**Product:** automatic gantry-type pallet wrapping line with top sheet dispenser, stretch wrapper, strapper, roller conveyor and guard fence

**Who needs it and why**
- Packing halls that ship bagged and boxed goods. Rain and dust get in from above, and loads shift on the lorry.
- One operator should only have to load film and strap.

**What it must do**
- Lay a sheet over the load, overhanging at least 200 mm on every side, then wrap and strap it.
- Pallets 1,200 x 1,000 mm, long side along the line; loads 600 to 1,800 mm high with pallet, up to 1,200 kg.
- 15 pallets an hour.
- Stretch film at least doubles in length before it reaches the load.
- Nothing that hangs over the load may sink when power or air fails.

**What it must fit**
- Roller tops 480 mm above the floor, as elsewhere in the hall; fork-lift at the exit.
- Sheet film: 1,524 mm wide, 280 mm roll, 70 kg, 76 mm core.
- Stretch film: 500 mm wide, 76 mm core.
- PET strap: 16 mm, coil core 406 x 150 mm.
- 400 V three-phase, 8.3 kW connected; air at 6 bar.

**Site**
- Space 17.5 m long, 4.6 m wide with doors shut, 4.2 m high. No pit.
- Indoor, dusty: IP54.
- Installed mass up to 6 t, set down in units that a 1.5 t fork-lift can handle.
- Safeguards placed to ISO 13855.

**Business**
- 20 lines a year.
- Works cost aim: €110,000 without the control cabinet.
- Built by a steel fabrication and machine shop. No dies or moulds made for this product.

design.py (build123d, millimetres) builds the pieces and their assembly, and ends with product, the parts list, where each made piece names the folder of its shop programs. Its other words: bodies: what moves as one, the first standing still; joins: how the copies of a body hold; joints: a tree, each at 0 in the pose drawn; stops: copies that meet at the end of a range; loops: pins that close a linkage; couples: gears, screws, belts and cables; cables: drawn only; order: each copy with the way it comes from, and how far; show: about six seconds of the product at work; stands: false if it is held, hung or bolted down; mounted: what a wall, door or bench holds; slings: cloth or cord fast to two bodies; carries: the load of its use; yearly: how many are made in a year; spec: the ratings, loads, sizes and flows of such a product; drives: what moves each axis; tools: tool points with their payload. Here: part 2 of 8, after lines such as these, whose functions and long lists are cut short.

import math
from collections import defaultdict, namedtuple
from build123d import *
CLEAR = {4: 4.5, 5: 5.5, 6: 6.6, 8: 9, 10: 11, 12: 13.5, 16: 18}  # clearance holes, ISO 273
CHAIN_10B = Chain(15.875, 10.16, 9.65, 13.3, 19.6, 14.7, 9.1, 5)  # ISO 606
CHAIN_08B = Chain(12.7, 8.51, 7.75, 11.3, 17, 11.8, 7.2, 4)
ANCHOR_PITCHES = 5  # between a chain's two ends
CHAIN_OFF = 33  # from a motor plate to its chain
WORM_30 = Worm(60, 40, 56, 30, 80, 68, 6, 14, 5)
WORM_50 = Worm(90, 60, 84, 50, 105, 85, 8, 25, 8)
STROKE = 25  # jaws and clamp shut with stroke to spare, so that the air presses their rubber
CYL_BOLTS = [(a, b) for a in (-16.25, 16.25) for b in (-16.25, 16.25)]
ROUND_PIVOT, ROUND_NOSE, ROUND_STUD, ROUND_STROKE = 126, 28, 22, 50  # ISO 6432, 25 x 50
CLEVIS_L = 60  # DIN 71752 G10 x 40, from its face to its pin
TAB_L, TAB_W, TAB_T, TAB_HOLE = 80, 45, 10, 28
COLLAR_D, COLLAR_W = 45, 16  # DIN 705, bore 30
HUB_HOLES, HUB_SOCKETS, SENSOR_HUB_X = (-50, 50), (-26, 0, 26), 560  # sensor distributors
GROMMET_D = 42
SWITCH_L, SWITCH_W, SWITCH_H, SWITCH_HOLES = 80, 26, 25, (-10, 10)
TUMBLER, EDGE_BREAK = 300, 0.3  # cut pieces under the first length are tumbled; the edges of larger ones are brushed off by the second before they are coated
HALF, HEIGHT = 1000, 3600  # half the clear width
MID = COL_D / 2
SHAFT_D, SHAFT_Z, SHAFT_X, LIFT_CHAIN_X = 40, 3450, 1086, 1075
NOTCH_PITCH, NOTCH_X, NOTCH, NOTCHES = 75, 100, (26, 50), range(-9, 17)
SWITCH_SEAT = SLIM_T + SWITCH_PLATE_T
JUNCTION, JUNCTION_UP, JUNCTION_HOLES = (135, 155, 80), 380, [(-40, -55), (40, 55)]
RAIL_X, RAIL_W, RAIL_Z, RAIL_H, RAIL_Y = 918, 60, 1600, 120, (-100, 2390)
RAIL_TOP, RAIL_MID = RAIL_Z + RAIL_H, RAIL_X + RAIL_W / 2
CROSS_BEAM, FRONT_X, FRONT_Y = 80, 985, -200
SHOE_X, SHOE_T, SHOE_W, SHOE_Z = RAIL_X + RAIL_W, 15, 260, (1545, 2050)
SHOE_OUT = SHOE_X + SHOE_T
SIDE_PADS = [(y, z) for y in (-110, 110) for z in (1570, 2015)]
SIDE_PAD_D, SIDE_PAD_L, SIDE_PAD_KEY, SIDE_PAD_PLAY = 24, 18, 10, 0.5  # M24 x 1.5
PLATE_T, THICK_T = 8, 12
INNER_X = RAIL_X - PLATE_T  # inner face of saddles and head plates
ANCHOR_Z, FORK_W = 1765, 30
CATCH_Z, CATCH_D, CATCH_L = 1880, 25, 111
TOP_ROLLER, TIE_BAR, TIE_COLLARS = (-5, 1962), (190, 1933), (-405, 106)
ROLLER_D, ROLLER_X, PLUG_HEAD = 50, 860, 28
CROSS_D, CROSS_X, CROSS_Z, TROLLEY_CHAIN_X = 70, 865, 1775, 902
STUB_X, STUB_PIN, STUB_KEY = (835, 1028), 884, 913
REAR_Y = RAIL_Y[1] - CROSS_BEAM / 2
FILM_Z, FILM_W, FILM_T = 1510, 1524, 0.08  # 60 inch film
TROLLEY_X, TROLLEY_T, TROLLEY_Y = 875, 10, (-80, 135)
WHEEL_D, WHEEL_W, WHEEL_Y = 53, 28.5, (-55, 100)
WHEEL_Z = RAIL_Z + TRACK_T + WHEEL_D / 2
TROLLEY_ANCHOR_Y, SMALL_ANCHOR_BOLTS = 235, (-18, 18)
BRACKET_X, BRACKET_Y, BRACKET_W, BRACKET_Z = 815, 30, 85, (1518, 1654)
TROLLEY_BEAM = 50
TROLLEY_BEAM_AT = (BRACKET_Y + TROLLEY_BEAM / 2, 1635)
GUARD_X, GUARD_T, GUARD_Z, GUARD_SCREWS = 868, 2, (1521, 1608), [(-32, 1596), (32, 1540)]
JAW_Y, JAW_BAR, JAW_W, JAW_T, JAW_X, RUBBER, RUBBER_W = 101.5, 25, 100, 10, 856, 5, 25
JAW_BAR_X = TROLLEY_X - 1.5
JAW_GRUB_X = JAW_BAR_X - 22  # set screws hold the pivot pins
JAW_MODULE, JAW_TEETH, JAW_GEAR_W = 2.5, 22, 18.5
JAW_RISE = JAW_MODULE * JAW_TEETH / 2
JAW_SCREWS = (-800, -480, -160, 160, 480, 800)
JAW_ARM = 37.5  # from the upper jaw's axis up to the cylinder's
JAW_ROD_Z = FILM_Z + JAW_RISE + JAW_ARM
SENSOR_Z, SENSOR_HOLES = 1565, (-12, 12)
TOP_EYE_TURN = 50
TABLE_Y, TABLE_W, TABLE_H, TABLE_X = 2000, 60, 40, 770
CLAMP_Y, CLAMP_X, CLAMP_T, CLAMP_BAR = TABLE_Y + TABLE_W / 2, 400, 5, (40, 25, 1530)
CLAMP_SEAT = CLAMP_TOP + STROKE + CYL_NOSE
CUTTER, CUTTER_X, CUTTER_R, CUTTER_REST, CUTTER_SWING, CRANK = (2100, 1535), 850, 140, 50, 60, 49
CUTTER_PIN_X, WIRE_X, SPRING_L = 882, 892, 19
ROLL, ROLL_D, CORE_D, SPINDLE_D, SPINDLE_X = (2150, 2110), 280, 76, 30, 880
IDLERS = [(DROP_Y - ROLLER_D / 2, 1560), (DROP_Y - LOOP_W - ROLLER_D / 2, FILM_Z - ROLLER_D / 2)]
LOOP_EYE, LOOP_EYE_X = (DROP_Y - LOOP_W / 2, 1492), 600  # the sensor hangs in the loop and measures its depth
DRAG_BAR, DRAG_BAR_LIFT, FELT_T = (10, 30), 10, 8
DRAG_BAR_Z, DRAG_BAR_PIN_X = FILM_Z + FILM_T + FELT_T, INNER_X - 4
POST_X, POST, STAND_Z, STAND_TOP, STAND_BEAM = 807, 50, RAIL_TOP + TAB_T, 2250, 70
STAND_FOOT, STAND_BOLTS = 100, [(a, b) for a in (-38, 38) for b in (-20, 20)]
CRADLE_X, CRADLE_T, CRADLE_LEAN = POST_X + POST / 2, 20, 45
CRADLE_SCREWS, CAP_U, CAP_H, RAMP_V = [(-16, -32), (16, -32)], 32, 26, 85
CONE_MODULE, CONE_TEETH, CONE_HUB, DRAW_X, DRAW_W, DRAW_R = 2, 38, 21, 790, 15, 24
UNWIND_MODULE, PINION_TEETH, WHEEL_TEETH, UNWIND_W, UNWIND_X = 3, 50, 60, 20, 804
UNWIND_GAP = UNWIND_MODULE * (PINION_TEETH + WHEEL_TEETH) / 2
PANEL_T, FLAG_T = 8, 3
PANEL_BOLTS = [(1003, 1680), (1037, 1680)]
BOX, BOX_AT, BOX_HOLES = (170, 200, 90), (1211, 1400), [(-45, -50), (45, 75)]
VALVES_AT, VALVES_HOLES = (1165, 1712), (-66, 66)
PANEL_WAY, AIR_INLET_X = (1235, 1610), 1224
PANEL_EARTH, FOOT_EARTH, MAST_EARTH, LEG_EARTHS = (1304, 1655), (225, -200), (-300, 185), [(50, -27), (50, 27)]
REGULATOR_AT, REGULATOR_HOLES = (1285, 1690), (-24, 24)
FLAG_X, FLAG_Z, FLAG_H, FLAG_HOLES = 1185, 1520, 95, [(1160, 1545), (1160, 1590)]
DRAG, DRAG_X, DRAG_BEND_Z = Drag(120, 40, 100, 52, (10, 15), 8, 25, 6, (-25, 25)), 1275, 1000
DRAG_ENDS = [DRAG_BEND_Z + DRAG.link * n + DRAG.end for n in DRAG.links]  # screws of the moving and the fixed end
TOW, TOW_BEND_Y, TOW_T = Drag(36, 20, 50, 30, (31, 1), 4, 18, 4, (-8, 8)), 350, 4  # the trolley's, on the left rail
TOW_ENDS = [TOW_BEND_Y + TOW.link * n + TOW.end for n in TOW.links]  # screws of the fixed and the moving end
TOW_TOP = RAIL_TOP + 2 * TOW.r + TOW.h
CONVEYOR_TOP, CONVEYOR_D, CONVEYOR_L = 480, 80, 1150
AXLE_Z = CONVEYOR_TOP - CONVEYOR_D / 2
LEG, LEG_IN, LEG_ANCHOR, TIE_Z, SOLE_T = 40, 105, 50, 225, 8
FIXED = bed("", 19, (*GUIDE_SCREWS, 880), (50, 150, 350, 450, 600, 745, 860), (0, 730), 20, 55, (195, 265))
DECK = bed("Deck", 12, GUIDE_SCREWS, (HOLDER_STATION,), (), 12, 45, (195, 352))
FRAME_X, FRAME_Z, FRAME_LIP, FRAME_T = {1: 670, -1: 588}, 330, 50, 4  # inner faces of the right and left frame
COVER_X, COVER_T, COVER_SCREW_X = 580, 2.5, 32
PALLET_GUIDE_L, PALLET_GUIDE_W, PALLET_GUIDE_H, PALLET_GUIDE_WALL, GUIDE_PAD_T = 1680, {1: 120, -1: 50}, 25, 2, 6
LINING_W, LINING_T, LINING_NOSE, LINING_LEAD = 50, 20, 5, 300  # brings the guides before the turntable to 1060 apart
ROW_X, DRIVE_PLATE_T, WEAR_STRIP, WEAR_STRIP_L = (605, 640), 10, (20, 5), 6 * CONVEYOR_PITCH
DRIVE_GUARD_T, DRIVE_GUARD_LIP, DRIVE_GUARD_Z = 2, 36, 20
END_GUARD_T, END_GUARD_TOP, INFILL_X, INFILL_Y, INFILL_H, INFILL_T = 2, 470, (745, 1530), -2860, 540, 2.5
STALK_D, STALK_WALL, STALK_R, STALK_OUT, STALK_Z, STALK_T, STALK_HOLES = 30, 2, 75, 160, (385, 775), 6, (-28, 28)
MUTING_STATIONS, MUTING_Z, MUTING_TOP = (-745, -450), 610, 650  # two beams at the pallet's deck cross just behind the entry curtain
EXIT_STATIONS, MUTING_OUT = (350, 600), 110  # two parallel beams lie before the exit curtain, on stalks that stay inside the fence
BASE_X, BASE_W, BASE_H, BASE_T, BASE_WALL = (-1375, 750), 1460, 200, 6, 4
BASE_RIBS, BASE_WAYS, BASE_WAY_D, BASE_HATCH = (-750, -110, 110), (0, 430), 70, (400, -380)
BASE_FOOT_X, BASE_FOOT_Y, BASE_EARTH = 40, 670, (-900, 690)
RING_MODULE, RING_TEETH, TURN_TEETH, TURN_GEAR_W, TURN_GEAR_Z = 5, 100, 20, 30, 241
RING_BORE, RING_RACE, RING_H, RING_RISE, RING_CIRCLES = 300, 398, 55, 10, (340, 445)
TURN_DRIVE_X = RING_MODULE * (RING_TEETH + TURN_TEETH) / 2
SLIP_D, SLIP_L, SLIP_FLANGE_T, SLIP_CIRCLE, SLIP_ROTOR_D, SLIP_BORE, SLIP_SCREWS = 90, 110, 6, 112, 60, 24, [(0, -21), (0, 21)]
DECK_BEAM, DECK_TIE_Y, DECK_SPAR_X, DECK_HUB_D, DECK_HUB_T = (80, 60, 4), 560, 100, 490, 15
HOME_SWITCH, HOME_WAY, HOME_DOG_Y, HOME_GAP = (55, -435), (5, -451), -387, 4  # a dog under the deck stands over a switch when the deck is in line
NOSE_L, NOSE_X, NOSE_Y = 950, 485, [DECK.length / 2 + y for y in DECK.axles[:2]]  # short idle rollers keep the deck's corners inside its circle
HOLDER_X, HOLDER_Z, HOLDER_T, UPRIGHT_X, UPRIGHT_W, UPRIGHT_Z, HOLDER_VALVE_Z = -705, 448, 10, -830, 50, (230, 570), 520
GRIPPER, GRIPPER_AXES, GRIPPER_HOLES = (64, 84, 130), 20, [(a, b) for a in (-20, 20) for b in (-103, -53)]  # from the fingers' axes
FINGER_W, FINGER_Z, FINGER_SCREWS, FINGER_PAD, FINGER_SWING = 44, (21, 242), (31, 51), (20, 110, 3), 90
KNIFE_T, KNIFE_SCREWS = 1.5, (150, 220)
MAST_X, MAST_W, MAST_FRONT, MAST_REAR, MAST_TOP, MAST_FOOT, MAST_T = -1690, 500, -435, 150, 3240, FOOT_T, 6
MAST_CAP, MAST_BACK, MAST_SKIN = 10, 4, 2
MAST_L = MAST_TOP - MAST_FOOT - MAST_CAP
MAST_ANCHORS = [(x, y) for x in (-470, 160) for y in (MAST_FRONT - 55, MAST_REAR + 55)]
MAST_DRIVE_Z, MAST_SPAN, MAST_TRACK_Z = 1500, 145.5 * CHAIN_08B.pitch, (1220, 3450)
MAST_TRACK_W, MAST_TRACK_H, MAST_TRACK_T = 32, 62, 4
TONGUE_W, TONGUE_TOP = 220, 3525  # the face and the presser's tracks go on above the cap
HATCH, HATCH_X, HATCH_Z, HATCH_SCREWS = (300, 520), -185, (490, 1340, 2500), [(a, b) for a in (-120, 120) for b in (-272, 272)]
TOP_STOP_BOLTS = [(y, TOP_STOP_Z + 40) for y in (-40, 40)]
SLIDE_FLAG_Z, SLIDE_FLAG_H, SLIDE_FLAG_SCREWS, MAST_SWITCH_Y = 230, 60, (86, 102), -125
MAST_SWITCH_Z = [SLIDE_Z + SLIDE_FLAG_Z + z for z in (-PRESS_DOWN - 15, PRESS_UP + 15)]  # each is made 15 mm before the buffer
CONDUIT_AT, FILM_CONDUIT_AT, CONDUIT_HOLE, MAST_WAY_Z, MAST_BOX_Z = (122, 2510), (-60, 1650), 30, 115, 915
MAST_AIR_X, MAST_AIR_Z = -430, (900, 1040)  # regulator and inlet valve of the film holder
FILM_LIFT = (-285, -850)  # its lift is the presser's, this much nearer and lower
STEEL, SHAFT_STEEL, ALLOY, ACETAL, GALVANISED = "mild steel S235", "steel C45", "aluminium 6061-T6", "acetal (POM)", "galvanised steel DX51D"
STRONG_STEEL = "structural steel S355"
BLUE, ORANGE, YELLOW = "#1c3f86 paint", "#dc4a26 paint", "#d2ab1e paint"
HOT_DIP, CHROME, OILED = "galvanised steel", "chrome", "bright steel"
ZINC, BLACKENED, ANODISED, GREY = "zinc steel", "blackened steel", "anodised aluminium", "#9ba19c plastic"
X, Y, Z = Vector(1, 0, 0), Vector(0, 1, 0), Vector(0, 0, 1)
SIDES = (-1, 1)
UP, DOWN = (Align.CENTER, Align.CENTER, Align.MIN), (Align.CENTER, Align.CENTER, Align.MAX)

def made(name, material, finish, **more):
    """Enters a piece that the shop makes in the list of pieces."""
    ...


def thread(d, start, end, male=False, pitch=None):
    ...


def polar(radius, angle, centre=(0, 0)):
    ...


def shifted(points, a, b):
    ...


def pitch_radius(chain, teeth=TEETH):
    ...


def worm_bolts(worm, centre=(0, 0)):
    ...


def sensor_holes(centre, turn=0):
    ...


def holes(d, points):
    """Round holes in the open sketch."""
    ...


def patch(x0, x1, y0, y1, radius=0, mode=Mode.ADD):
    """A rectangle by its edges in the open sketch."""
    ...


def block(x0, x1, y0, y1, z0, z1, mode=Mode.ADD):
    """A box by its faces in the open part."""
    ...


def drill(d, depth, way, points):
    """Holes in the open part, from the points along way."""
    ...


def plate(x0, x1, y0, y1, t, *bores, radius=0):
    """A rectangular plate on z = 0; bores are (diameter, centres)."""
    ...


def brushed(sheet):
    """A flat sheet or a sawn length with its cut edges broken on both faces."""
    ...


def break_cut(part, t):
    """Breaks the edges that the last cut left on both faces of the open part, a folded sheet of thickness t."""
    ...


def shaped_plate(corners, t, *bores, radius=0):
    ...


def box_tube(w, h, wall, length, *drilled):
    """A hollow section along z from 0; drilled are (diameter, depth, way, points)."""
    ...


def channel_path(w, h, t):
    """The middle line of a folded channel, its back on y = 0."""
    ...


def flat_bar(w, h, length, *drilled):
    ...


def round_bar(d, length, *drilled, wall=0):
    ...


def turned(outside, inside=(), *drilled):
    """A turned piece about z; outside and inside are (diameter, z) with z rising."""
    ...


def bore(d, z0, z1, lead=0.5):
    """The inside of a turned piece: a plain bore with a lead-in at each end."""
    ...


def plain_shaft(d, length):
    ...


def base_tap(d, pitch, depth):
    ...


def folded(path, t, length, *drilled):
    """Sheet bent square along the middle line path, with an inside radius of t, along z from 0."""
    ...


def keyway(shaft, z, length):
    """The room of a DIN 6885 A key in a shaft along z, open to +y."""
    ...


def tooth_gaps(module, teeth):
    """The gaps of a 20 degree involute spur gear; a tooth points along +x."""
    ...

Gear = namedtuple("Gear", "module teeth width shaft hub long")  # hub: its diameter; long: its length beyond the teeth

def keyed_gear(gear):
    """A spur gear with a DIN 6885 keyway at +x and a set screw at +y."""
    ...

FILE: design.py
@made("Shoe upright", STEEL, ORANGE)
def make_shoe_upright():  # a key reaches the upper side pad through it
    return box_tube(RAIL_W, 40, 3, SHOE_Z[1] - PLATE_T - RAIL_TOP, (14, RAIL_W, X, [(-RAIL_W / 2, 0, SIDE_PADS[1][1] - RAIL_TOP)]))


@made("Shoe cap", STEEL, ORANGE)
def make_shoe_cap():
    return plate(-RAIL_W / 2, RAIL_W / 2, -SHOE_W / 2, SHOE_W / 2, PLATE_T)


@made("Saddle plate", STEEL, ORANGE)
def make_saddle_plate():  # carries the tie bar and the top roller, which runs free and has no film on it
    y, z = TOP_ROLLER
    return brushed(plate(-25, MID + SHOE_W / 2 - y - 10, -48, 28, PLATE_T, (CLEAR[10], shifted([TOP_ROLLER, TIE_BAR], -y, -z)), radius=15))


@made("Anchor plate", STEEL, ORANGE)
def make_anchor_plate():
    x = LIFT_CHAIN_X - FORK_W / 2 - SHOE_OUT
    return shaped_plate([(0, -75), (x, -30), (x, 30), (0, 75)], 10)


Fork = namedtuple("Fork", "chain left front back length tapped")  # tapped: the side whose cheek has the thread
ANCHOR_CHEEK = TROLLEY_CHAIN_X - TROLLEY_X - TROLLEY_T
LIFT_FORK, SMALL_FORK = Fork(CHAIN_10B, FORK_W / 2, 9, 16, 94, -1), Fork(CHAIN_08B, ANCHOR_CHEEK, 7, 13, 76, 1)


def fork_screws(fork):
    return [s * ANCHOR_PITCHES * fork.chain.pitch / 2 for s in SIDES]


def fork_slot(fork):
    """Width and depth."""
    return fork.chain.link + 0.3, round(fork.front + fork.chain.height / 2 + 0.6)


def chain_fork(fork, *drilled):
    """Both ends of a chain lie in its slot along z; a screw goes through the last bush of each, in double shear."""
    width, depth = fork_slot(fork)
    with BuildPart() as anchor:
        block(-fork.left, FORK_W - fork.left, -fork.front, fork.back, -fork.length / 2, fork.length / 2)
        block(-width / 2, width / 2, -fork.front, depth - fork.front, -fork.length / 2, fork.length / 2, Mode.SUBTRACT)
        for s in SIDES:
            drill(fork.chain.screw + 0.1 * (s != fork.tapped), FORK_W, s * X, [(0, 0, z) for z in fork_screws(fork)])
        for row in drilled:
            drill(*row)
    return anchor.part


@made("Lift chain anchor", STRONG_STEEL, ORANGE)
def make_lift_chain_anchor():
    return chain_fork(LIFT_FORK)


@made("Chain anchor", STRONG_STEEL, BLACKENED)
def make_chain_anchor():
    return chain_fork(SMALL_FORK, (6, ANCHOR_CHEEK, X, [(-ANCHOR_CHEEK, 0, z) for z in SMALL_ANCHOR_BOLTS]))


@made("Catch sleeve", STEEL, ORANGE)
def make_catch_sleeve():
    return round_bar(55, HALF + NOTCH_X - 12 - SHOE_OUT, (CATCH_D, CATCH_L, Z, [(0, 0, 0)]))


CATCH_BOLT = [(CATCH_D - 1.4, 0), (CATCH_D - 0.4, 0.5), (CATCH_D - 0.4, CATCH_L - 2), (CATCH_D - 4.4, CATCH_L)]
CATCH_TAP = (10, 1.25, 27)


@made("Catch bolt", SHAFT_STEEL, BLACKENED)
def make_catch_bolt():  # M10 x 1.25 for the piston rod
    return turned(CATCH_BOLT, (), base_tap(*CATCH_TAP))


SEAT_47 = 46.99  # 47 M7, for an outer ring that turns
SIDE_PAD, SIDE_PAD_BORE = plain_shaft(SIDE_PAD_D, SIDE_PAD_L), [(SIDE_PAD_KEY, 0), (SIDE_PAD_KEY, SIDE_PAD_L)]


@made("Side pad", ACETAL, "white plastic", threads=[thread(SIDE_PAD_D, (0, 0, 0), (0, 0, SIDE_PAD_L), True, 1.5)])
def make_side_pad():  # screwed up to the column with a hexagon key, 3.5 mm either way
    with BuildPart() as pad:
        add(turned(SIDE_PAD))
        with BuildSketch():
            RegularPolygon(SIDE_PAD_KEY / 2 + 0.05, 6, major_radius=False)
        extrude(amount=SIDE_PAD_L, mode=Mode.SUBTRACT)
    return pad.part


@made("Head plate", STEEL, ORANGE)
def make_head_plate():
    corners = [(1985, 1555), (2140, 1450), (2300, 1450), (2300, 1700), (1985, 1700)]
    half = DRAG_BAR[0] / 2 + 0.3
    with BuildPart() as head:
        with BuildSketch(Plane((-CUTTER[0], -CUTTER[1], 0))) as outline:
            Polygon(*corners, align=None)
            fillet(outline.vertices(), 8)
            holes(23, [CUTTER])
            holes(CLEAR[10], IDLERS)
            patch(IDLERS[1][0] - half, IDLERS[1][0] + half, FILM_Z + 2, DRAG_BAR_Z + DRAG_BAR[1] + DRAG_BAR_LIFT, mode=Mode.SUBTRACT)  # guides the drag bar
        extrude(amount=PLATE_T)
    return brushed(head.part)


@made("Trolley motor plate", STEEL, ORANGE)
def make_trolley_motor_plate():  # its slots tension the chain
    with BuildPart() as part:
        with BuildSketch():
            patch(-60, 65, RAIL_TOP - CROSS_Z, 55)
            for d, middles in ((32, [(3, 0)]), (CLEAR[8], worm_bolts(WORM_50, (3, 0)))):
                with Locations(*middles):
                    SlotCenterToCenter(16, d, mode=Mode.SUBTRACT)
        extrude(amount=PLATE_T)
    return part.part


@made("Trolley idler plate", STEEL, ORANGE)
def make_trolley_idler_plate():
    with BuildPart() as part:
        with BuildSketch():
            patch(-45, 55, RAIL_TOP - CROSS_Z, 25)
            with Locations((5, 0)):
                SlotCenterToCenter(30, CLEAR[10], mode=Mode.SUBTRACT)  # tensions the chain
        extrude(amount=PLATE_T)
    return part.part


@made("Cross shaft tube", STEEL, CHROME)
def make_cross_shaft_tube():
    return round_bar(CROSS_D, 2 * CROSS_X, wall=3)


HUB_L = TROLLEY_CHAIN_X - CHAIN_08B.tooth / 2 - CROSS_X
CROSS_HUB = [(61.6, -15), (63.6, -14), (63.6, 0), (CROSS_D, 0), (CROSS_D, 5), (42, 5), (42, HUB_L - 0.5), (41, HUB_L)]
CROSS_HUB_BORE = bore(25, -15, HUB_L)


@made("Cross shaft hub", STEEL, CHROME)
def make_cross_shaft_hub():
    return turned(CROSS_HUB, CROSS_HUB_BORE, (6, 42, -X, [(21, 0, STUB_PIN - CROSS_X)]))


STUB = plain_shaft(25, STUB_X[1] - STUB_X[0])


@made("Stub shaft", SHAFT_STEEL, BLACKENED)
def make_stub_shaft():
    with BuildPart() as stub:
        add(turned(STUB))
        add(keyway(25, STUB_KEY - STUB_X[0], 25), mode=Mode.SUBTRACT)
        drill(6, 25, -X, [(12.5, 0, STUB_PIN - STUB_X[0])])
    return stub.part


def end_taps(length):
    return (10, 25, Z, [(0, 0, 0)]), (10, 25, -Z, [(0, 0, length)])


@made("Tie bar", STEEL, ORANGE)
def make_tie_bar():
    return round_bar(30, 2 * INNER_X, *end_taps(2 * INNER_X))


TIE_COLLAR, TIE_COLLAR_BORE = plain_shaft(COLLAR_D, COLLAR_W), bore(30.4, 0, COLLAR_W)


@made("Tie bar collar", STEEL, ZINC)
def make_tie_bar_collar():  # slides over the bar's paint
    return turned(TIE_COLLAR, TIE_COLLAR_BORE, (8, COLLAR_D / 2, -Y, [(0, COLLAR_D / 2, COLLAR_W / 2)]))


@made("Film roller axle", SHAFT_STEEL, OILED)
def make_film_roller_axle():  # ground bar, 20 h7
    return round_bar(20, 2 * INNER_X, *end_taps(2 * INNER_X))


@made("Film roller tube", ALLOY, ANODISED)
def make_film_roller_tube():
    return round_bar(ROLLER_D, 2 * ROLLER_X, wall=2)


PLUG = [(44, -20), (45.7, -18), (45.7, 0), (58, 0), (58, PLUG_HEAD - 1), (56, PLUG_HEAD)]
PLUG_BORE = [(40, -20), (40, PLUG_HEAD - 14), (SEAT_47, PLUG_HEAD - 14), (SEAT_47, PLUG_HEAD - 0.5), (48, PLUG_HEAD)]


@made("Film roller plug", ALLOY, "aluminium")
def make_film_roller_plug():  # seat of a 6204 bearing
    return turned(PLUG, PLUG_BORE)


@made("Film roller spacer", STEEL, ZINC)
def make_film_roller_spacer():
    return round_bar(25, INNER_X - ROLLER_X - PLUG_HEAD - 0.4, wall=2)


@made("Drag bar", STEEL, ORANGE)
def make_drag_bar():  # its 43 N lie on the film over the lower idler, and hold the sheet back with about 11 N
    half = RAIL_X + 4
    return flat_bar(*DRAG_BAR, 2 * half, (6, DRAG_BAR[0], X, [(-DRAG_BAR[0] / 2, 0, half + s * DRAG_BAR_PIN_X) for s in SIDES]))


@made("Drag felt", "felt", "light grey plastic")
def make_drag_felt():
    return plate(-CLAMP_BAR[2] / 2, CLAMP_BAR[2] / 2, -DRAG_BAR[0] / 2, DRAG_BAR[0] / 2, FELT_T)


# ================================================================ trolley and jaws
@made("Trolley beam", STEEL, ORANGE)
def make_trolley_beam():
    return box_tube(TROLLEY_BEAM, TROLLEY_BEAM, 4, 2 * TROLLEY_X, (4, 4, -Y, [(0, TROLLEY_BEAM / 2, TROLLEY_X - SENSOR_HUB_X + x) for x in HUB_HOLES]))


TROLLEY_CHAIN_Z = CROSS_Z - pitch_radius(CHAIN_08B)


@made("Trolley plate", STEEL, ORANGE)
def make_trolley_plate():
    front, back = TROLLEY_Y
    corners = [(front, 1605), (65, 1462), (back, 1462), (back, 1655), (278, 1700), (278, 1748), (194, 1748), (150, 1692), (front, 1692)]
    with BuildPart() as part:
        with BuildSketch(Plane((0, -FILM_Z, 0))) as outline:
            Polygon(*corners, align=None)
            fillet(outline.vertices(), 6)
            holes(10, [(y, WHEEL_Z) for y in WHEEL_Y])
            holes(14, [(JAW_Y, FILM_Z + s * JAW_RISE) for s in SIDES])  # seats of the bushes
            holes(CLEAR[6], [(TROLLEY_ANCHOR_Y + y, TROLLEY_CHAIN_Z) for y in SMALL_ANCHOR_BOLTS])
            holes(CLEAR[4], [(TROLLEY_ANCHOR_Y + y, TROLLEY_CHAIN_Z) for y in fork_screws(SMALL_FORK)])
            holes(16, [TROLLEY_BEAM_AT])  # vents the beam
        extrude(amount=TROLLEY_T)
    return brushed(part.part)


TOW_PATH = [(-TOW_T / 2, -12), (-TOW_T / 2, TOW_TOP - TROLLEY_CHAIN_Z + TOW_T / 2), (RAIL_MID + TOW.w / 2 - TROLLEY_X, TOW_TOP - TROLLEY_CHAIN_Z + TOW_T / 2)]
TOW_START, TOW_L = TROLLEY_ANCHOR_Y - 26, TOW_ENDS[1] + 12 - TROLLEY_ANCHOR_Y + 26
TOW_CUTS = [((-TOW_T, -20, 52), (2 * TOW_T, TOW_PATH[1][1], TOW_L + 1)), ((34, TOW_PATH[1][1], -1), (TOW_PATH[2][0] + 1, TOW_PATH[1][1], 90))]


@made("Tow bracket", STEEL, ZINC)
def make_tow_bracket():  # takes the cable chain along with the trolley; cut away for the cutter's cylinder and the shoe
    top = TOW_PATH[1][1] + TOW_T
    with BuildPart() as tow:
        add(folded(TOW_PATH, TOW_T, TOW_L))
        for (x0, _, z0), (x1, _, z1) in TOW_CUTS:
            block(x0, x1, -20, top, z0, z1, Mode.SUBTRACT)
        drill(CLEAR[6], TOW_T, -X, [(0, 0, TROLLEY_ANCHOR_Y + y - TOW_START) for y in SMALL_ANCHOR_BOLTS])
        drill(TOW.screw, 2 * TOW_T, -Y, [(RAIL_MID - TROLLEY_X + x, top, TOW_ENDS[1] - TOW_START) for x in TOW.holes])
    return tow.part


def bracket(*bores):
    with BuildPart() as part:
        with BuildSketch(Plane((0, -FILM_Z, 0))):
            patch(-BRACKET_W / 2, BRACKET_W / 2, *BRACKET_Z, 4)
            holes(5, GUARD_SCREWS)
            for row in bores:
                holes(*row)
        extrude(amount=PLATE_T)
    return part.part


@made("Cylinder bracket", STEEL, ORANGE)
def make_cylinder_bracket():
    return bracket((30, [(0, JAW_ROD_Z)]), (5, shifted(CYL_BOLTS, 0, JAW_ROD_Z)))


@made("Outer bracket", STEEL, ORANGE)
def make_outer_bracket():
    return bracket((5, sensor_holes((0, SENSOR_Z)) + sensor_holes((0, SENSOR_Z), TOP_EYE_TURN)))


GUARD_PATH = [(GUARD_T / 2, GUARD_Z[1] - FILM_Z), (GUARD_T / 2, GUARD_Z[0] - FILM_Z), (20, GUARD_Z[0] - FILM_Z)]


@made("Trolley guard", GALVANISED, ZINC)
def make_trolley_guard():
    screws = [(0, z - FILM_Z, GUARD_X + k * BRACKET_X + x) for k in (-1, 0, 1) for x, z in GUARD_SCREWS]
    return folded(GUARD_PATH, GUARD_T, 2 * GUARD_X, (6.5, GUARD_T, X, screws), (34, GUARD_T, X, [(0, JAW_ROD_Z - FILM_Z, GUARD_X)]))


WHEEL = [(24, 0), (24, 1.5), (WHEEL_D - 2, 1.5), (WHEEL_D, 2.5), (WHEEL_D, WHEEL_W - 4), (WHEEL_D - 8, WHEEL_W)]  # the chamfer clears the track's bend
WHEEL_BORE = [(12.2, 0), (12.2, 19.7), (20, 19.7), (20, WHEEL_W)]


@made("Wheel", ACETAL, "white plastic")
def make_wheel():  # runs on an ISO 7379 shoulder screw
    return turned(WHEEL, WHEEL_BORE)


@made("Jaw shaft", STEEL, OILED)
def make_jaw_shaft():
    length = 2 * JAW_BAR_X
    screws = [(0, JAW_BAR / 2, JAW_BAR_X + x) for x in JAW_SCREWS]
    return flat_bar(JAW_BAR, JAW_BAR, length, (CLEAR[6], JAW_BAR, -Y, screws), (12, 33, Z, [(0, 0, 0)]), (12, 33, -Z, [(0, 0, length)]),
                    (6, JAW_BAR / 2, -Y, [(0, JAW_BAR / 2, JAW_BAR_X + s * JAW_GRUB_X) for s in SIDES]))


@made("Jaw", ALLOY, ANODISED)
def make_jaw():
    return flat_bar(JAW_W, JAW_T, 2 * JAW_X, (6, JAW_T, -Y, [((JAW_BAR - JAW_W) / 2, JAW_T / 2, JAW_X + x) for x in JAW_SCREWS]))


@made("Rubber strip", "rubber NBR", "black rubber")
def make_rubber_strip():
    return plate(-CLAMP_BAR[2] / 2, CLAMP_BAR[2] / 2, -RUBBER_W / 2, RUBBER_W / 2, RUBBER)


JAW_GEAR = [(JAW_MODULE * (JAW_TEETH + 2), 0), (JAW_MODULE * (JAW_TEETH + 2), JAW_GEAR_W)]
JAW_GEAR_SQUARE = JAW_BAR + 0.1


@made("Jaw gear", SHAFT_STEEL, BLACKENED)
def make_jaw_gear():  # a quarter turn on the square sets tooth against gap
    with BuildPart() as gear:
        add(turned(JAW_GEAR))
        extrude(tooth_gaps(JAW_MODULE, JAW_TEETH), amount=JAW_GEAR_W, dir=Z, mode=Mode.SUBTRACT)
        Box(JAW_GEAR_SQUARE, JAW_GEAR_SQUARE, JAW_GEAR_W, align=UP, mode=Mode.SUBTRACT)
    return gear.part


JAW_SLOT = math.degrees(math.atan2(JAW_ARM, STROKE / 2))


@made("Jaw lever", STEEL, OILED)
def make_jaw_lever():
    half = JAW_BAR / 2
    with BuildPart() as lever:
        with BuildSketch() as outline:
            Polygon((-half, half), (half, half), (24, 30), (27, 53), (3, 56), align=None)
            fillet(outline.vertices().sort_by(Axis.Y)[2:], 9)
            with Locations(polar(JAW_ARM + 1, JAW_SLOT)):
                SlotCenterToCenter(4, 10.3, rotation=JAW_SLOT, mode=Mode.SUBTRACT)
        extrude(amount=PLATE_T)
    return lever.part


# ================================================================ clamp and cutter
@made("Film table", STEEL, ORANGE)
def make_film_table():
    return box_tube(TABLE_W, TABLE_H, 3, 2 * TABLE_X)


@made("Table cheek", STEEL, ORANGE)
def make_table_cheek():  # hangs the table from the bridge
    return plate(-TABLE_W / 2, TABLE_W / 2, -TABLE_H - 4, CLAMP_SEAT - CLAMP_T - FILM_Z, PLATE_T, (16, [(0, -TABLE_H / 2)]))


CLAMP_PATH = [(-36, 40), (-36, -CLAMP_T / 2), (36, -CLAMP_T / 2), (36, 40)]


@made("Clamp bridge", STEEL, ORANGE)
def make_clamp_bridge():
    seats = [INNER_X + s * CLAMP_X for s in SIDES]
    return folded(CLAMP_PATH, CLAMP_T, 2 * INNER_X, (16, CLAMP_T, -Y, [(0, 0, z) for z in seats]),
                  (5, CLAMP_T, -Y, [(a, 0, z + b) for z in seats for a, b in CYL_BOLTS]),
                  (4, CLAMP_T, -Y, [(0, 0, INNER_X + middle + x) for middle in (0, SENSOR_HUB_X) for x in HUB_HOLES]))


@made("Loop sensor tab", STEEL, ORANGE)
def make_loop_sensor_tab():  # reaches over the drag bar and down between the idlers
    flange = CLAMP_Y + CLAMP_PATH[-1][0] + CLAMP_T / 2 - LOOP_EYE[0]
    corners = [(flange, 90), (-47, 90), (-47, 28), (-24, -12), (24, -12), (24, 24), (-19, 32), (-19, 118), (flange, 118)]
    return shaped_plate(corners, TAB_T, (5, sensor_holes((0, 0))))


@made("Clamp bar", ALLOY, ANODISED)
def make_clamp_bar():  # M10 x 1.25 for the piston rods
    w, h, length = CLAMP_BAR
    return flat_bar(w, h, length, (10, h, -Y, [(0, h / 2, length / 2 + s * CLAMP_X) for s in SIDES]))


@made("Cutter shaft", SHAFT_STEEL, OILED)
def make_cutter_shaft():
    half = INNER_X + 18
    return round_bar(20, 2 * half, (6, 20, -Y, [(0, 10, half + s * CUTTER_PIN_X) for s in SIDES]))


WIRE_AT, CRANK_AT = polar(CUTTER_R, 180 + CUTTER_REST), polar(CRANK, CUTTER_SWING / 2)


@made("Cutter lever", STEEL, ZINC)
def make_cutter_lever():
    with BuildPart() as lever:
        with BuildSketch():
            Circle(25)
            for end in (WIRE_AT, CRANK_AT):
                SlotCenterPoint((end[0] / 2, end[1] / 2), end, 22)
            holes(30.3, [(0, 0)])
            holes(10, [WIRE_AT])
            holes(10.1, [CRANK_AT])
        extrude(amount=PLATE_T)
    return lever.part


LEVER_HUB_L = INNER_X - 2 - CUTTER_X - PLATE_T / 2
LEVER_HUB = [(29, -PLATE_T), (30, 0.5 - PLATE_T), (30, 0), (40, 0), (40, LEVER_HUB_L - 1), (38, LEVER_HUB_L)]
LEVER_HUB_BORE = bore(20, -PLATE_T, LEVER_HUB_L)


@made("Lever hub", STEEL, ZINC)
def make_lever_hub():
    return turned(LEVER_HUB, LEVER_HUB_BORE, (6, 40, -Y, [(0, 20, CUTTER_PIN_X - CUTTER_X - PLATE_T / 2)]))


INSULATOR, INSULATOR_BORE = [(9, -14), (9.9, -13.5), (9.9, 0), (16, 0), (16, 8)], [(4.2, -14), (4.2, 8)]


@made("Wire insulator", "PTFE", "white plastic")
def make_wire_insulator():
    return turned(INSULATOR, INSULATOR_BORE)


SPRING_D, SPRING_WIRE, SPRING_COILS, SPRING_FREE = 8, 1, 12, 32


@made("Wire spring", "stainless steel 304", "stainless steel")
def make_wire_spring():  # one at each end keeps the wire taut, which grows 10 mm when hot
    return round_bar(SPRING_D, SPRING_L, wall=SPRING_WIRE)


CRANK_PIN = (CUTTER[0] + CRANK_AT[0], CUTTER[1] + CRANK_AT[1])

CUTTER_EYE = (CRANK_PIN[0], CRANK_PIN[1] + CLEVIS_L + ROUND_NOSE + ROUND_PIVOT + 0.5)


@made("Cylinder horn", STEEL, ORANGE)
def make_cylinder_horn():  # carries a cutter cylinder's eye
    face, top = REAR_Y - CROSS_BEAM / 2 - CUTTER_EYE[0], RAIL_TOP - CUTTER_EYE[1]
    corners = [(-14, -10), (25, -10), (face, top - 70), (face, top), (face + 50, top), (face + 50, top + 15), (20, 16), (-14, 16)]
    return shaped_plate(corners, THICK_T, (6, [(0, 0)]))


# ================================================================ roll stand
@made("Stand foot", STEEL, BLUE)
def make_stand_foot():
    return plate(-STAND_FOOT / 2, STAND_FOOT / 2, -34, 34, PLATE_T, (10, STAND_BOLTS), (20, [(0, 0)]), radius=5)


@made("Stand post", STEEL, BLUE)
def make_stand_post():
    return box_tube(POST, POST, 3, STAND_TOP - STAND_BEAM - STAND_Z - PLATE_T)


@made("Stand beam", STEEL, BLUE)
def make_stand_beam():
    return brushed(box_tube(POST, STAND_BEAM, 3, 2 * CRADLE_X))


def leaning(points):
    """Points of the cradle, whose mouth leans toward the portal, as seen from the side."""
    return [tuple(Vector(*p).rotate(Axis.Z, CRADLE_LEAN))[:2] for p in points]


PINION_AT = (0, -UNWIND_GAP)


@made("Cradle plate", STEEL, BLUE)
def make_cradle_plate():  # a hoist sets the spindle on the ramp, clear of the pinion, and it rolls down into mesh
    back = REAR_Y + POST / 2 - ROLL[0] - 10
    mouth = leaning([(62, 0), (24, 0), (0, -24), (-16, -14), (-16, RAMP_V + 27), (0, RAMP_V + 37), (0, RAMP_V + 49), (-45, RAMP_V + 49), (-45, -45)])
    low = -UNWIND_GAP - 45
    return brushed(shaped_plate([(120, 135), *mouth, (-45, -100), (-45, low), (45, low), (back - 50, -130), (back, -130), (back, 135)], PLATE_T, (6, leaning(CRADLE_SCREWS)),
                                (20, [PINION_AT]), (CLEAR[6], worm_bolts(WORM_30, PINION_AT)), radius=4))


CRADLE_BORE = SPINDLE_D + 0.3


@made("Cradle block", ACETAL, "black plastic")
def make_cradle_block():
    with BuildPart() as part:
        with BuildSketch():
            patch(-45, 45, -44, 0, 2)
            holes(CRADLE_BORE, [(0, 0)])
            holes(10.2, CRADLE_SCREWS)
        extrude(amount=CRADLE_T)
        drill(8, 44, -Y, [(s * CAP_U, 0, CRADLE_T / 2) for s in SIDES])
    return part.part


@made("Cradle sleeve", STEEL, ZINC)
def make_cradle_sleeve():  # takes the screw's load off the plastic
    return round_bar(10, CRADLE_T, wall=1.5)


@made("Cradle cap", ACETAL, "black plastic")
def make_cradle_cap():  # seats on its block and leaves the spindle free; the worm gear holds the roll
    with BuildPart() as part:
        with BuildSketch():
            patch(-45, 45, 0, CAP_H, 2)
            holes(CRADLE_BORE, [(0, 0)])
        extrude(amount=CRADLE_T)
        drill(CLEAR[8], CAP_H, -Y, [(s * CAP_U, CAP_H, CRADLE_T / 2) for s in SIDES])
    return part.part


@made("Roll spindle", SHAFT_STEEL, OILED)
def make_roll_spindle():  # bright bar, 30 h9
    return brushed(round_bar(SPINDLE_D, 2 * SPINDLE_X, (6, SPINDLE_D, -Y, [(0, SPINDLE_D / 2, SPINDLE_X - UNWIND_X + 11)])))


CONE_TIP = CONE_MODULE * (CONE_TEETH + 2)
CONE = [(62, -35), (CORE_D + 0.08, 0), (CONE_TIP, 9), (CONE_TIP, 10), (64, 10), (64, CONE_HUB - 0.5), (63, CONE_HUB)]
CONE_BORE, CONE_SCREW_Z = bore(SPINDLE_D + 0.1, -35, CONE_HUB), 15.5


@made("Core cone", ALLOY, "aluminium")
def make_core_cone():  # its ribs wedge in a 3 inch film core of 76 to 77 and bite into the card
    with BuildPart() as cone:
        add(turned(CONE, CONE_BORE, (6, 32, -Y, [(0, 32, CONE_SCREW_Z)])))
        extrude(tooth_gaps(CONE_MODULE, CONE_TEETH), amount=40, both=True, mode=Mode.SUBTRACT)
    return cone.part


DRAW_COLLAR, DRAW_COLLAR_BORE = plain_shaft(70, DRAW_W), bore(SPINDLE_D + 0.1, 0, DRAW_W)


@made("Draw collar", STEEL, BLACKENED)
def make_draw_collar():  # its two screws drive the right cone into the core, and the core onto the left
    return turned(DRAW_COLLAR, DRAW_COLLAR_BORE, (8, 35, -Y, [(0, 35, DRAW_W / 2)]), (8, DRAW_W, Z, [(s * DRAW_R, 0, 0) for s in SIDES]))


SPINDLE_GEAR = [(UNWIND_MODULE * (WHEEL_TEETH + 2), -UNWIND_W), (UNWIND_MODULE * (WHEEL_TEETH + 2), 0), (44, 0), (44, 19), (42, 20)]
SPINDLE_GEAR_BORE = bore(SPINDLE_D + 0.05, -UNWIND_W, 20)


@made("Spindle gear", SHAFT_STEEL, BLACKENED)
def make_spindle_gear():
    with BuildPart() as gear:
        add(turned(SPINDLE_GEAR, SPINDLE_GEAR_BORE, (6, 44, -Y, [(0, 22, 11)])))
        extrude(tooth_gaps(UNWIND_MODULE, WHEEL_TEETH), amount=UNWIND_W, dir=-Z, mode=Mode.SUBTRACT)
    return gear.part


PINION = Gear(UNWIND_MODULE, PINION_TEETH, UNWIND_W, WORM_30.shaft, 36, 11)


@made("Unwind pinion", SHAFT_STEEL, BLACKENED)
def make_unwind_pinion():
    return keyed_gear(PINION)


@made("Valve panel", STEEL, ZINC)
def make_valve_panel():
    corners = [(FRONT_X + 2, 1645), (1110, 1645), (1110, 1332), (1320, 1332), (1320, 1748), (1085, 1748), (1060, 1718), (FRONT_X + 2, 1718)]
    with BuildPart() as panel:
        with BuildSketch(Plane((-FRONT_X, -RAIL_TOP, 0))) as outline:
            Polygon(*corners, align=None)
            fillet(outline.vertices(), 5)
            holes(CLEAR[8], PANEL_BOLTS)
            holes(GROMMET_D, [PANEL_WAY])
            holes(4, shifted(BOX_HOLES, *BOX_AT))
            holes(5, FLAG_HOLES)
            holes(5, [(VALVES_AT[0] + x, VALVES_AT[1]) for x in VALVES_HOLES] + [(REGULATOR_AT[0] + x, REGULATOR_AT[1]) for x in REGULATOR_HOLES])
            holes(6, [(DRAG_X + x, DRAG_ENDS[0]) for x in DRAG.holes] + [PANEL_EARTH])
        extrude(amount=PANEL_T)
    return brushed(panel.part)


FLAG_PATH = [(-40, FLAG_T / 2), (0, FLAG_T / 2), (0, -FRONT_Y - SWITCH_SEAT - SWITCH_H - 4)]


@made("Switch flag", GALVANISED, ZINC)
def make_switch_flag():  # passes 4 mm before the travel switches
    return folded(FLAG_PATH, FLAG_T, FLAG_H, (CLEAR[5], FLAG_T, Y, [(x - FLAG_X, 0, z - FLAG_Z) for x, z in FLAG_HOLES]))


# ================================================================ conveyor
FRAME_PATH = [(x, z - AXLE_Z) for x, z in [(FRAME_LIP, FRAME_Z + FRAME_T / 2), (FRAME_T / 2, FRAME_Z + FRAME_T / 2),
                                           (FRAME_T / 2, CONVEYOR_TOP - FRAME_T / 2), (FRAME_LIP, CONVEYOR_TOP - FRAME_T / 2)]]


def axle_slots(bed):
    return [((0, -10, y - 7.7), (16, CONVEYOR_TOP - AXLE_Z, y + 7.7)) for y in bed.axles]


def conveyor_frame(bed):
    with BuildPart() as frame:
        add(folded(FRAME_PATH, FRAME_T, bed.length))
        for (x0, y0, z0), (x1, y1, z1) in axle_slots(bed):  # the axles drop into these slots
            block(x0 - 1, x1, y0, y1 + 1, z0, z1, Mode.SUBTRACT)
            break_cut(frame, FRAME_T)
        drill(7, FRAME_T, -Y, [(COVER_SCREW_X, CONVEYOR_TOP - AXLE_Z, y) for y in bed.screws])
        drill(7, FRAME_T, X, [(0, STALK_Z[0] - AXLE_Z, y + dy) for y in bed.stations for dy in STALK_HOLES])
        chamfer(frame.edges(Select.LAST).filter_by(GeomType.CIRCLE).group_by(Axis.X)[0], EDGE_BREAK)
        if bed.guard:
            drill(6, FRAME_T, Y, [(COVER_SCREW_X, FRAME_Z - AXLE_Z, y) for y in bed.guard])
    return frame.part


@made("Conveyor frame", STEEL, BLUE)
def make_conveyor_frame():
    return conveyor_frame(FIXED)


@made("Deck conveyor frame", STEEL, BLUE)
def make_deck_conveyor_frame():  # a socket wrench reaches the take-up idler's bolt through it
    with BuildPart() as frame:
        add(conveyor_frame(DECK))
        drill(24, FRAME_T, X, [(0, DECK.take_up[1] - AXLE_Z, DECK.length - DECK.take_up[0])])
    return frame.part


def cover_path(side):
    edge = FRAME_X[side] + FRAME_LIP + 6 - COVER_X
    return [(0, COVER_T / 2), (edge, COVER_T / 2), (edge, -40)]


def cover(bed, side):
    return folded(cover_path(side), COVER_T, bed.length - 4, (7.5, COVER_T, Y, [(FRAME_X[side] + COVER_SCREW_X - COVER_X, 0, y - 2) for y in bed.screws]))


@made("Chain cover", STEEL, BLUE)
def make_chain_cover():
    return cover(FIXED, 1)


@made("Deck chain cover", STEEL, BLUE)
def make_deck_chain_cover():
    return cover(DECK, 1)


@made("Axle cover", STEEL, BLUE)
def make_axle_cover():
    return cover(FIXED, -1)


@made("Deck axle cover", STEEL, BLUE)
def make_deck_axle_cover():
    return cover(DECK, -1)


@made("Wear strip", "phenolic laminate", "#5a3a22 plastic")
def make_wear_strip():  # keeps the chain's upper run on the sprockets
    return flat_bar(*WEAR_STRIP, WEAR_STRIP_L - 4)


DRIVE_GUARD_X, DRIVE_GUARD_Y = FRAME_X[1] + 2 * FRAME_T, LEG_IN + LEG / 2 + 2
DRIVE_GUARD_PATH = channel_path(DRIVE_GUARD_LIP, FRAME_Z - DRIVE_GUARD_Z, DRIVE_GUARD_T)
DRIVE_GUARD_SCREW_X = FRAME_X[1] + COVER_SCREW_X


def drive_guard(bed):
    """Shuts the chain side from the frame to the floor."""
    screws = [((FRAME_Z - DRIVE_GUARD_Z) / 2, DRIVE_GUARD_SCREW_X - DRIVE_GUARD_X, y - DRIVE_GUARD_Y) for y in bed.guard]
    return folded(DRIVE_GUARD_PATH, DRIVE_GUARD_T, bed.length - 2 * DRIVE_GUARD_Y, (7.5, DRIVE_GUARD_T, -X, screws))


@made("Drive guard", STEEL, BLUE)
def make_drive_guard():
    return drive_guard(FIXED)


END_GUARD_X = [s * (FRAME_X[s] + 2 * FRAME_T + LEG + END_GUARD_T / 2) for s in SIDES]
END_GUARD_PATH = [(END_GUARD_X[0], LEG_IN + 10), (END_GUARD_X[0], -4), (END_GUARD_X[1], -4), (END_GUARD_X[1], LEG_IN + 10)]
END_GUARD_CUTS = [((x, LEG_IN + 20, FRAME_Z - DRIVE_GUARD_Z - 2), (x - s * 6, -4, END_GUARD_TOP)) for s, x in zip(SIDES, END_GUARD_X)]


@made("End guard", STEEL, BLUE)
def make_end_guard():  # shuts the infeed end, which lies outside the light curtain; its wings pass under the frames
    with BuildPart() as guard:
        add(folded(END_GUARD_PATH, END_GUARD_T, END_GUARD_TOP - DRIVE_GUARD_Z))
        for s, ((x0, y0, z0), (x1, y1, z1)) in zip(SIDES, END_GUARD_CUTS):
            block(*sorted((x0 + s * END_GUARD_T, x1)), y1 - END_GUARD_T, y0, z0, z1, Mode.SUBTRACT)
            break_cut(guard, END_GUARD_T)
    return guard.part


@made("Wide pallet guide", STEEL, ORANGE)
def make_wide_pallet_guide():
    return box_tube(PALLET_GUIDE_W[1], PALLET_GUIDE_H, PALLET_GUIDE_WALL, PALLET_GUIDE_L, (7, PALLET_GUIDE_WALL, Y, [(0, -PALLET_GUIDE_H / 2, 100)]))  # with a vent


@made("Narrow pallet guide", STEEL, ORANGE)
def make_narrow_pallet_guide():
    return flat_bar(PALLET_GUIDE_W[-1], PALLET_GUIDE_H, PALLET_GUIDE_L)


@made("Wide guide cap", STEEL, ORANGE)
def make_wide_guide_cap():
    w, h = PALLET_GUIDE_W[1] / 2, PALLET_GUIDE_H / 2
    return plate(-w, w, -h, h, PALLET_GUIDE_WALL, radius=2 * PALLET_GUIDE_WALL)


@made("Guide lining", STEEL, ORANGE)
def make_guide_lining():  # keeps the pallet within 30 mm of the middle under the dispenser; its slant leads the pallet in
    half = PALLET_GUIDE_L / 2
    return brushed(shaped_plate([(0, -half), (0, half), (-LINING_W, half), (-LINING_W, LINING_LEAD - half), (-LINING_NOSE, -half)], LINING_T))


@made("Guide pad", STEEL, ORANGE)
def make_guide_pad():  # lifts a guide so that it swings clear of the neighbours' screws; the cover's screw goes into it from below
    return plate(-32, 12, -20, 20, GUIDE_PAD_T, (6, [(0, 0)]), radius=3)


@made("Conveyor leg", STEEL, BLUE)
def make_conveyor_leg():
    return box_tube(LEG, LEG, 3, FRAME_Z - SOLE_T)


@made("Conveyor foot", STEEL, BLUE)
def make_conveyor_foot():
    return plate(-35, 75, -40, 40, SOLE_T, (CLEAR[10], [(0, 0), (LEG_ANCHOR, 0)]), (6, LEG_EARTHS), radius=6)


@made("Conveyor tie", STEEL, BLUE)
def make_conveyor_tie():
    length = FRAME_X[1] + FRAME_X[-1] + 4 * FRAME_T
    return box_tube(LEG, LEG, 3, length, (7, 3, Y, [(0, -LEG / 2, length / 2)]))  # with a vent


def drive_at(bed):
    """The last roller is driven, so the chain's upper run is taut."""
    return polar(bed.span, 180 + bed.slope, (bed.axles[-1], AXLE_Z))


DRIVE_SEAT_X, TAKE_UP_X = ROW_X[1] - CHAIN_OFF - PLATE_T, ROW_X[0] + CHAIN_OFF


def tie_hole():
    """In the open sketch, about its origin: a plate is slid over a tie, and welded all round on both faces."""
    RectangleRounded(LEG + 0.1, LEG + 0.1, 6, mode=Mode.SUBTRACT)


def motor_slots(bed, y, z):
    """In the open sketch: they tension the drive chain."""
    with Locations(*worm_bolts(WORM_50, (y, z))):
        SlotCenterToCenter(10, CLEAR[8], rotation=bed.slope, mode=Mode.SUBTRACT)
    holes(40, [(y, z)])


def take_up_slot(y, z):
    """In the open sketch: it takes up two pitches of the long chain."""
    with Locations((y, z - 12)):
        SlotCenterToCenter(34, CLEAR[10], rotation=90, mode=Mode.SUBTRACT)


@made("Conveyor motor plate", STEEL, BLUE)
def make_conveyor_motor_plate():
    y, z = drive_at(FIXED)[0] - FIXED.legs[1], drive_at(FIXED)[1] - TIE_Z
    with BuildPart() as part:
        with BuildSketch():
            patch(y - 60, 40, z - 60, z + 60, 6)
            motor_slots(FIXED, y, z)
            tie_hole()
        extrude(amount=DRIVE_PLATE_T)
    return part.part


@made("Take-up plate", STEEL, BLUE, folder="take_up_plate")
def make_take_up_plate():
    y, z = FIXED.take_up[0] - LEG_IN, FIXED.take_up[1] - TIE_Z
    with BuildPart() as part:
        with BuildSketch():
            patch(-36, y + 25, -36, z + 28, 6)
            take_up_slot(y, z)
            tie_hole()
        extrude(amount=DRIVE_PLATE_T)
    return part.part


def stalk(out, top):
    with BuildPart() as tube:
        with BuildLine():
            FilletPolyline((0, 0, 0), (out, 0, 0), (out, 0, top - STALK_Z[0]), radius=STALK_R)
        with BuildSketch(Plane.YZ):
            Circle(STALK_D / 2)
            Circle(STALK_D / 2 - STALK_WALL, mode=Mode.SUBTRACT)
        sweep()
    return tube.part


@made("Sensor stalk", STEEL, ZINC)
def make_sensor_stalk():
    return stalk(STALK_OUT, STALK_Z[1])


@made("Muting stalk", STEEL, ZINC)
def make_muting_stalk():
    return stalk(MUTING_OUT, MUTING_TOP)


@made("Stalk flange", STEEL, ZINC)
def make_stalk_flange():
    return plate(-40, 40, -25, 25, STALK_T, (CLEAR[6], [(y, 0) for y in STALK_HOLES]), (12, [(0, 0)]), radius=5)


# ================================================================ turntable
RING_BOLTS = [[polar(circle / 2, start + 45 * k) for k in range(8)] for circle, start in zip(RING_CIRCLES, (22.5, 0))]
SLIP_BOLTS = [polar(SLIP_CIRCLE / 2, 45 + 90 * k) for k in range(4)]
HOME_SCREWS = shifted([(0, y) for y in SWITCH_HOLES], *HOME_SWITCH)
DECK_BEAM_Z, DECK_TIE_FACE = FRAME_Z - DECK_BEAM[1] / 2, DECK_TIE_Y - DECK_BEAM[0] / 2


@made("Base top", STEEL, BLUE)
def make_base_top():  # its holes and its hatch lie under the deck
    drive = (TURN_DRIVE_X, 0)
    with BuildPart() as top:
        with BuildSketch():
            patch(*BASE_X, -BASE_W / 2, BASE_W / 2)
            with Locations(BASE_HATCH):
                RectangleRounded(*HATCH, 10, mode=Mode.SUBTRACT)
            holes(4, shifted(HATCH_SCREWS, *BASE_HATCH) + HOME_SCREWS)
            holes(CONDUIT_HOLE, [HOME_WAY])
            holes(CLEAR[12], RING_BOLTS[0])
            holes(SLIP_ROTOR_D + 6, [(0, 0)])
            holes(6, SLIP_BOLTS + [BASE_EARTH])
            holes(32, [drive])
            holes(CLEAR[8], worm_bolts(WORM_50, drive))
        extrude(amount=BASE_T)
    return brushed(top.part)


@made("Base side", STEEL, BLUE)
def make_base_side():  # cables pass under its arches
    return brushed(plate(*BASE_X, 0, BASE_H - BASE_T, BASE_WALL, (BASE_WAY_D, [(x, 0) for x in BASE_WAYS])))


@made("Base rib", STEEL, BLUE)
def make_base_rib():  # stands on the floor, two of them right under the slewing ring
    return plate(BASE_WALL - BASE_W / 2, BASE_W / 2 - BASE_WALL, 0, BASE_H - BASE_T, BASE_WALL)


TURN_GEAR = Gear(RING_MODULE, TURN_TEETH, TURN_GEAR_W, WORM_50.shaft, 45, 14)


@made("Turntable pinion", SHAFT_STEEL, BLACKENED)
def make_turntable_pinion():
    return keyed_gear(TURN_GEAR)


@made("Deck hub", STEEL, BLUE)
def make_deck_hub():
    return brushed(round_bar(DECK_HUB_D, DECK_HUB_T, (CLEAR[12], DECK_HUB_T, Z, RING_BOLTS[1]), (SLIP_BORE, DECK_HUB_T, Z, [(0, 0)]), (CLEAR[5], DECK_HUB_T, Z, SLIP_SCREWS)))


@made("Deck spar", STEEL, BLUE)
def make_deck_spar():  # with a vent
    return box_tube(*DECK_BEAM, 2 * DECK_TIE_FACE, (7, DECK_BEAM[2], Y, [(0, -DECK_BEAM[1] / 2, 100)]))


@made("Deck tie", STEEL, BLUE)
def make_deck_tie():
    return brushed(box_tube(*DECK_BEAM, FRAME_X[1] + FRAME_X[-1] + 2 * FRAME_LIP))


@made("Deck motor plate", STEEL, BLUE)
def make_deck_motor_plate():  # stays under the long chain
    with BuildPart() as part:
        with BuildSketch():
            patch(-60, DECK.length / 2 + DECK_TIE_FACE - drive_at(DECK)[0], -56, 46)
            motor_slots(DECK, 0, 0)
        extrude(amount=DRIVE_PLATE_T)
    return part.part


@made("Deck take-up plate", STEEL, BLUE, folder="deck_take_up_plate")
def make_deck_take_up_plate():
    with BuildPart() as part:
        with BuildSketch():
            patch(DECK.length / 2 - DECK_TIE_FACE - DECK.take_up[0], 25, -76, 28)
            take_up_slot(0, 0)
        extrude(amount=DRIVE_PLATE_T)
    return part.part


NOSE_ROOT = DECK_TIE_Y + DECK_BEAM[0] / 2


@made("Nose cheek", STEEL, BLUE)
def make_nose_cheek():
    low, end = FRAME_Z - DECK_BEAM[1] + 4 - AXLE_Z, NOSE_Y[1] - NOSE_ROOT + 28
    corners = [(0, low), (40, low), (end, -25), (end, 22), (20, 22), (0, FRAME_Z - AXLE_Z)]
    return shaped_plate(corners, PLATE_T, (CLEAR[10], [(y - NOSE_ROOT, 0) for y in NOSE_Y]))


# ================================================================ film holder
HOLDER_ROOT = -FRAME_X[-1] - FRAME_T - STALK_T
FINGER_FACE = FINGER_PAD[2] + FILM_T / 2


@made("Holder plate", STEEL, ZINC)
def make_holder_plate():  # an arm for the gripper, and an upright for its valve
    inner, outer, top, low = UPRIGHT_X + UPRIGHT_W / 2, UPRIGHT_X - UPRIGHT_W / 2, STALK_Z[0] + 25, STALK_Z[0] - 25
    corners = [(HOLDER_ROOT, low), (HOLDER_ROOT, top), (inner, top), (inner, UPRIGHT_Z[1]), (outer, UPRIGHT_Z[1]), (outer, UPRIGHT_Z[0]), (inner, UPRIGHT_Z[0]),
               (inner, low - 35), (HOLDER_ROOT - 62, low - 35), (HOLDER_ROOT - 47, low)]
    rows = (CLEAR[6], GRIPPER_HOLES), (5, sensor_holes((UPRIGHT_X - HOLDER_X, HOLDER_VALVE_Z - HOLDER_Z), 90))
    return brushed(shaped_plate(shifted(corners, -HOLDER_X, -HOLDER_Z), HOLDER_T, *rows, radius=3))


@made("Holder finger", STEEL, ZINC)
def make_holder_finger():  # rises from under the film and gathers it into a rope
    half, (low, top) = FINGER_W / 2, FINGER_Z
    with BuildPart() as finger:
        add(shaped_plate([(-half, low), (half, low), (half, top), (0, top), (-half, low + 40)], PLATE_T, (6, [(0, z) for z in FINGER_SCREWS]), radius=3))
        drill(4, 14, -X, [(half, z, PLATE_T / 2) for z in KNIFE_SCREWS])
    return finger.part


@made("Finger pad", "rubber NBR", "black rubber")
def make_finger_pad():
    w, h, t = FINGER_PAD
    return plate(FINGER_W / 2 - w - 1, FINGER_W / 2 - 1, FINGER_Z[1] - h - 3, FINGER_Z[1] - 3, t)


# ================================================================ mast and load presser
@made("Mast foot", STEEL, BLUE)
def make_mast_foot():
    return brushed(plate(-MAST_W - 20, 200, MAST_FRONT - 90, MAST_REAR + 90, MAST_FOOT, (20, MAST_ANCHORS), (6, [MAST_EARTH]), radius=10))


@made("Mast face", STEEL, BLUE)
def make_mast_face():  # carries the presser's lift and the film carriage's side by side
    with BuildPart() as face:
        with BuildSketch():
            patch(MAST_FRONT, MAST_REAR, 0, MAST_TOP - MAST_FOOT)
            patch(-TONGUE_W / 2, TONGUE_W / 2, 0, TONGUE_TOP - MAST_FOOT)
            holes(CONDUIT_HOLE, shifted([CONDUIT_AT], 0, -MAST_FOOT))
            with Locations(*shifted([(0, 0), FILM_LIFT], 0, -MAST_FOOT)):
                holes(32, [(0, MAST_DRIVE_Z)])
                holes(CLEAR[8], worm_bolts(WORM_50, (0, MAST_DRIVE_Z)))
                holes(8, TOP_STOP_BOLTS)
                holes(4, [(MAST_SWITCH_Y, z + dz) for z in MAST_SWITCH_Z for dz in SWITCH_HOLES])
                with Locations((0, MAST_DRIVE_Z + MAST_SPAN + 5)):
                    SlotCenterToCenter(30, CLEAR[10], rotation=90, mode=Mode.SUBTRACT)  # tensions the chain
        extrude(amount=MAST_T)
    return brushed(face.part)


@made("Mast side", STEEL, BLUE)
def make_mast_side():
    return brushed(plate(MAST_SKIN - MAST_W, -MAST_T, 0, MAST_L, MAST_SKIN, (CONDUIT_HOLE, shifted([FILM_CONDUIT_AT], 0, -MAST_FOOT))))


@made("Mast flank", STEEL, BLUE)
def make_mast_flank():
    return brushed(plate(MAST_FRONT, MAST_REAR, 0, MAST_L, MAST_SKIN))


@made("Mast back", STEEL, BLUE)
def make_mast_back():  # hatches for both gearmotors and for the film lift's idler
    with BuildPart() as back:
        with BuildSketch():
            patch(MAST_SKIN - MAST_W, -MAST_T, 0, MAST_L)
            with Locations(*[(HATCH_X, z - MAST_FOOT) for z in HATCH_Z]):
                RectangleRounded(*HATCH, 10, mode=Mode.SUBTRACT)
                holes(4, HATCH_SCREWS)
            holes(GROMMET_D, [(HATCH_X, MAST_WAY_Z - MAST_FOOT)])  # cable way
            holes(4, [(HATCH_X - x, MAST_BOX_Z - MAST_FOOT + z) for x, z in JUNCTION_HOLES])
            holes(5, [(MAST_AIR_X + x, z - MAST_FOOT) for row, z in zip((REGULATOR_HOLES, SENSOR_HOLES), MAST_AIR_Z) for x in row])
        extrude(amount=MAST_BACK)
    return brushed(back.part)


@made("Mast hatch", STEEL, BLUE)
def make_mast_hatch():  # also shuts the hatch of the turntable's base
    w, h = HATCH[0] / 2 + 12, HATCH[1] / 2 + 24
    return brushed(plate(-w, w, -h, h, MAST_SKIN, (5, HATCH_SCREWS), radius=8))


@made("Mast cap", STEEL, BLUE)
def make_mast_cap():
    return brushed(plate(-MAST_W, -MAST_T, MAST_FRONT, MAST_REAR, MAST_CAP))


MAST_TRACK_PATH = channel_path(MAST_TRACK_W, MAST_TRACK_H, MAST_TRACK_T)


@made("Mast track", STEEL, BLUE)
def make_mast_track():
    return folded(MAST_TRACK_PATH, MAST_TRACK_T, MAST_TRACK_Z[1] - MAST_TRACK_Z[0])
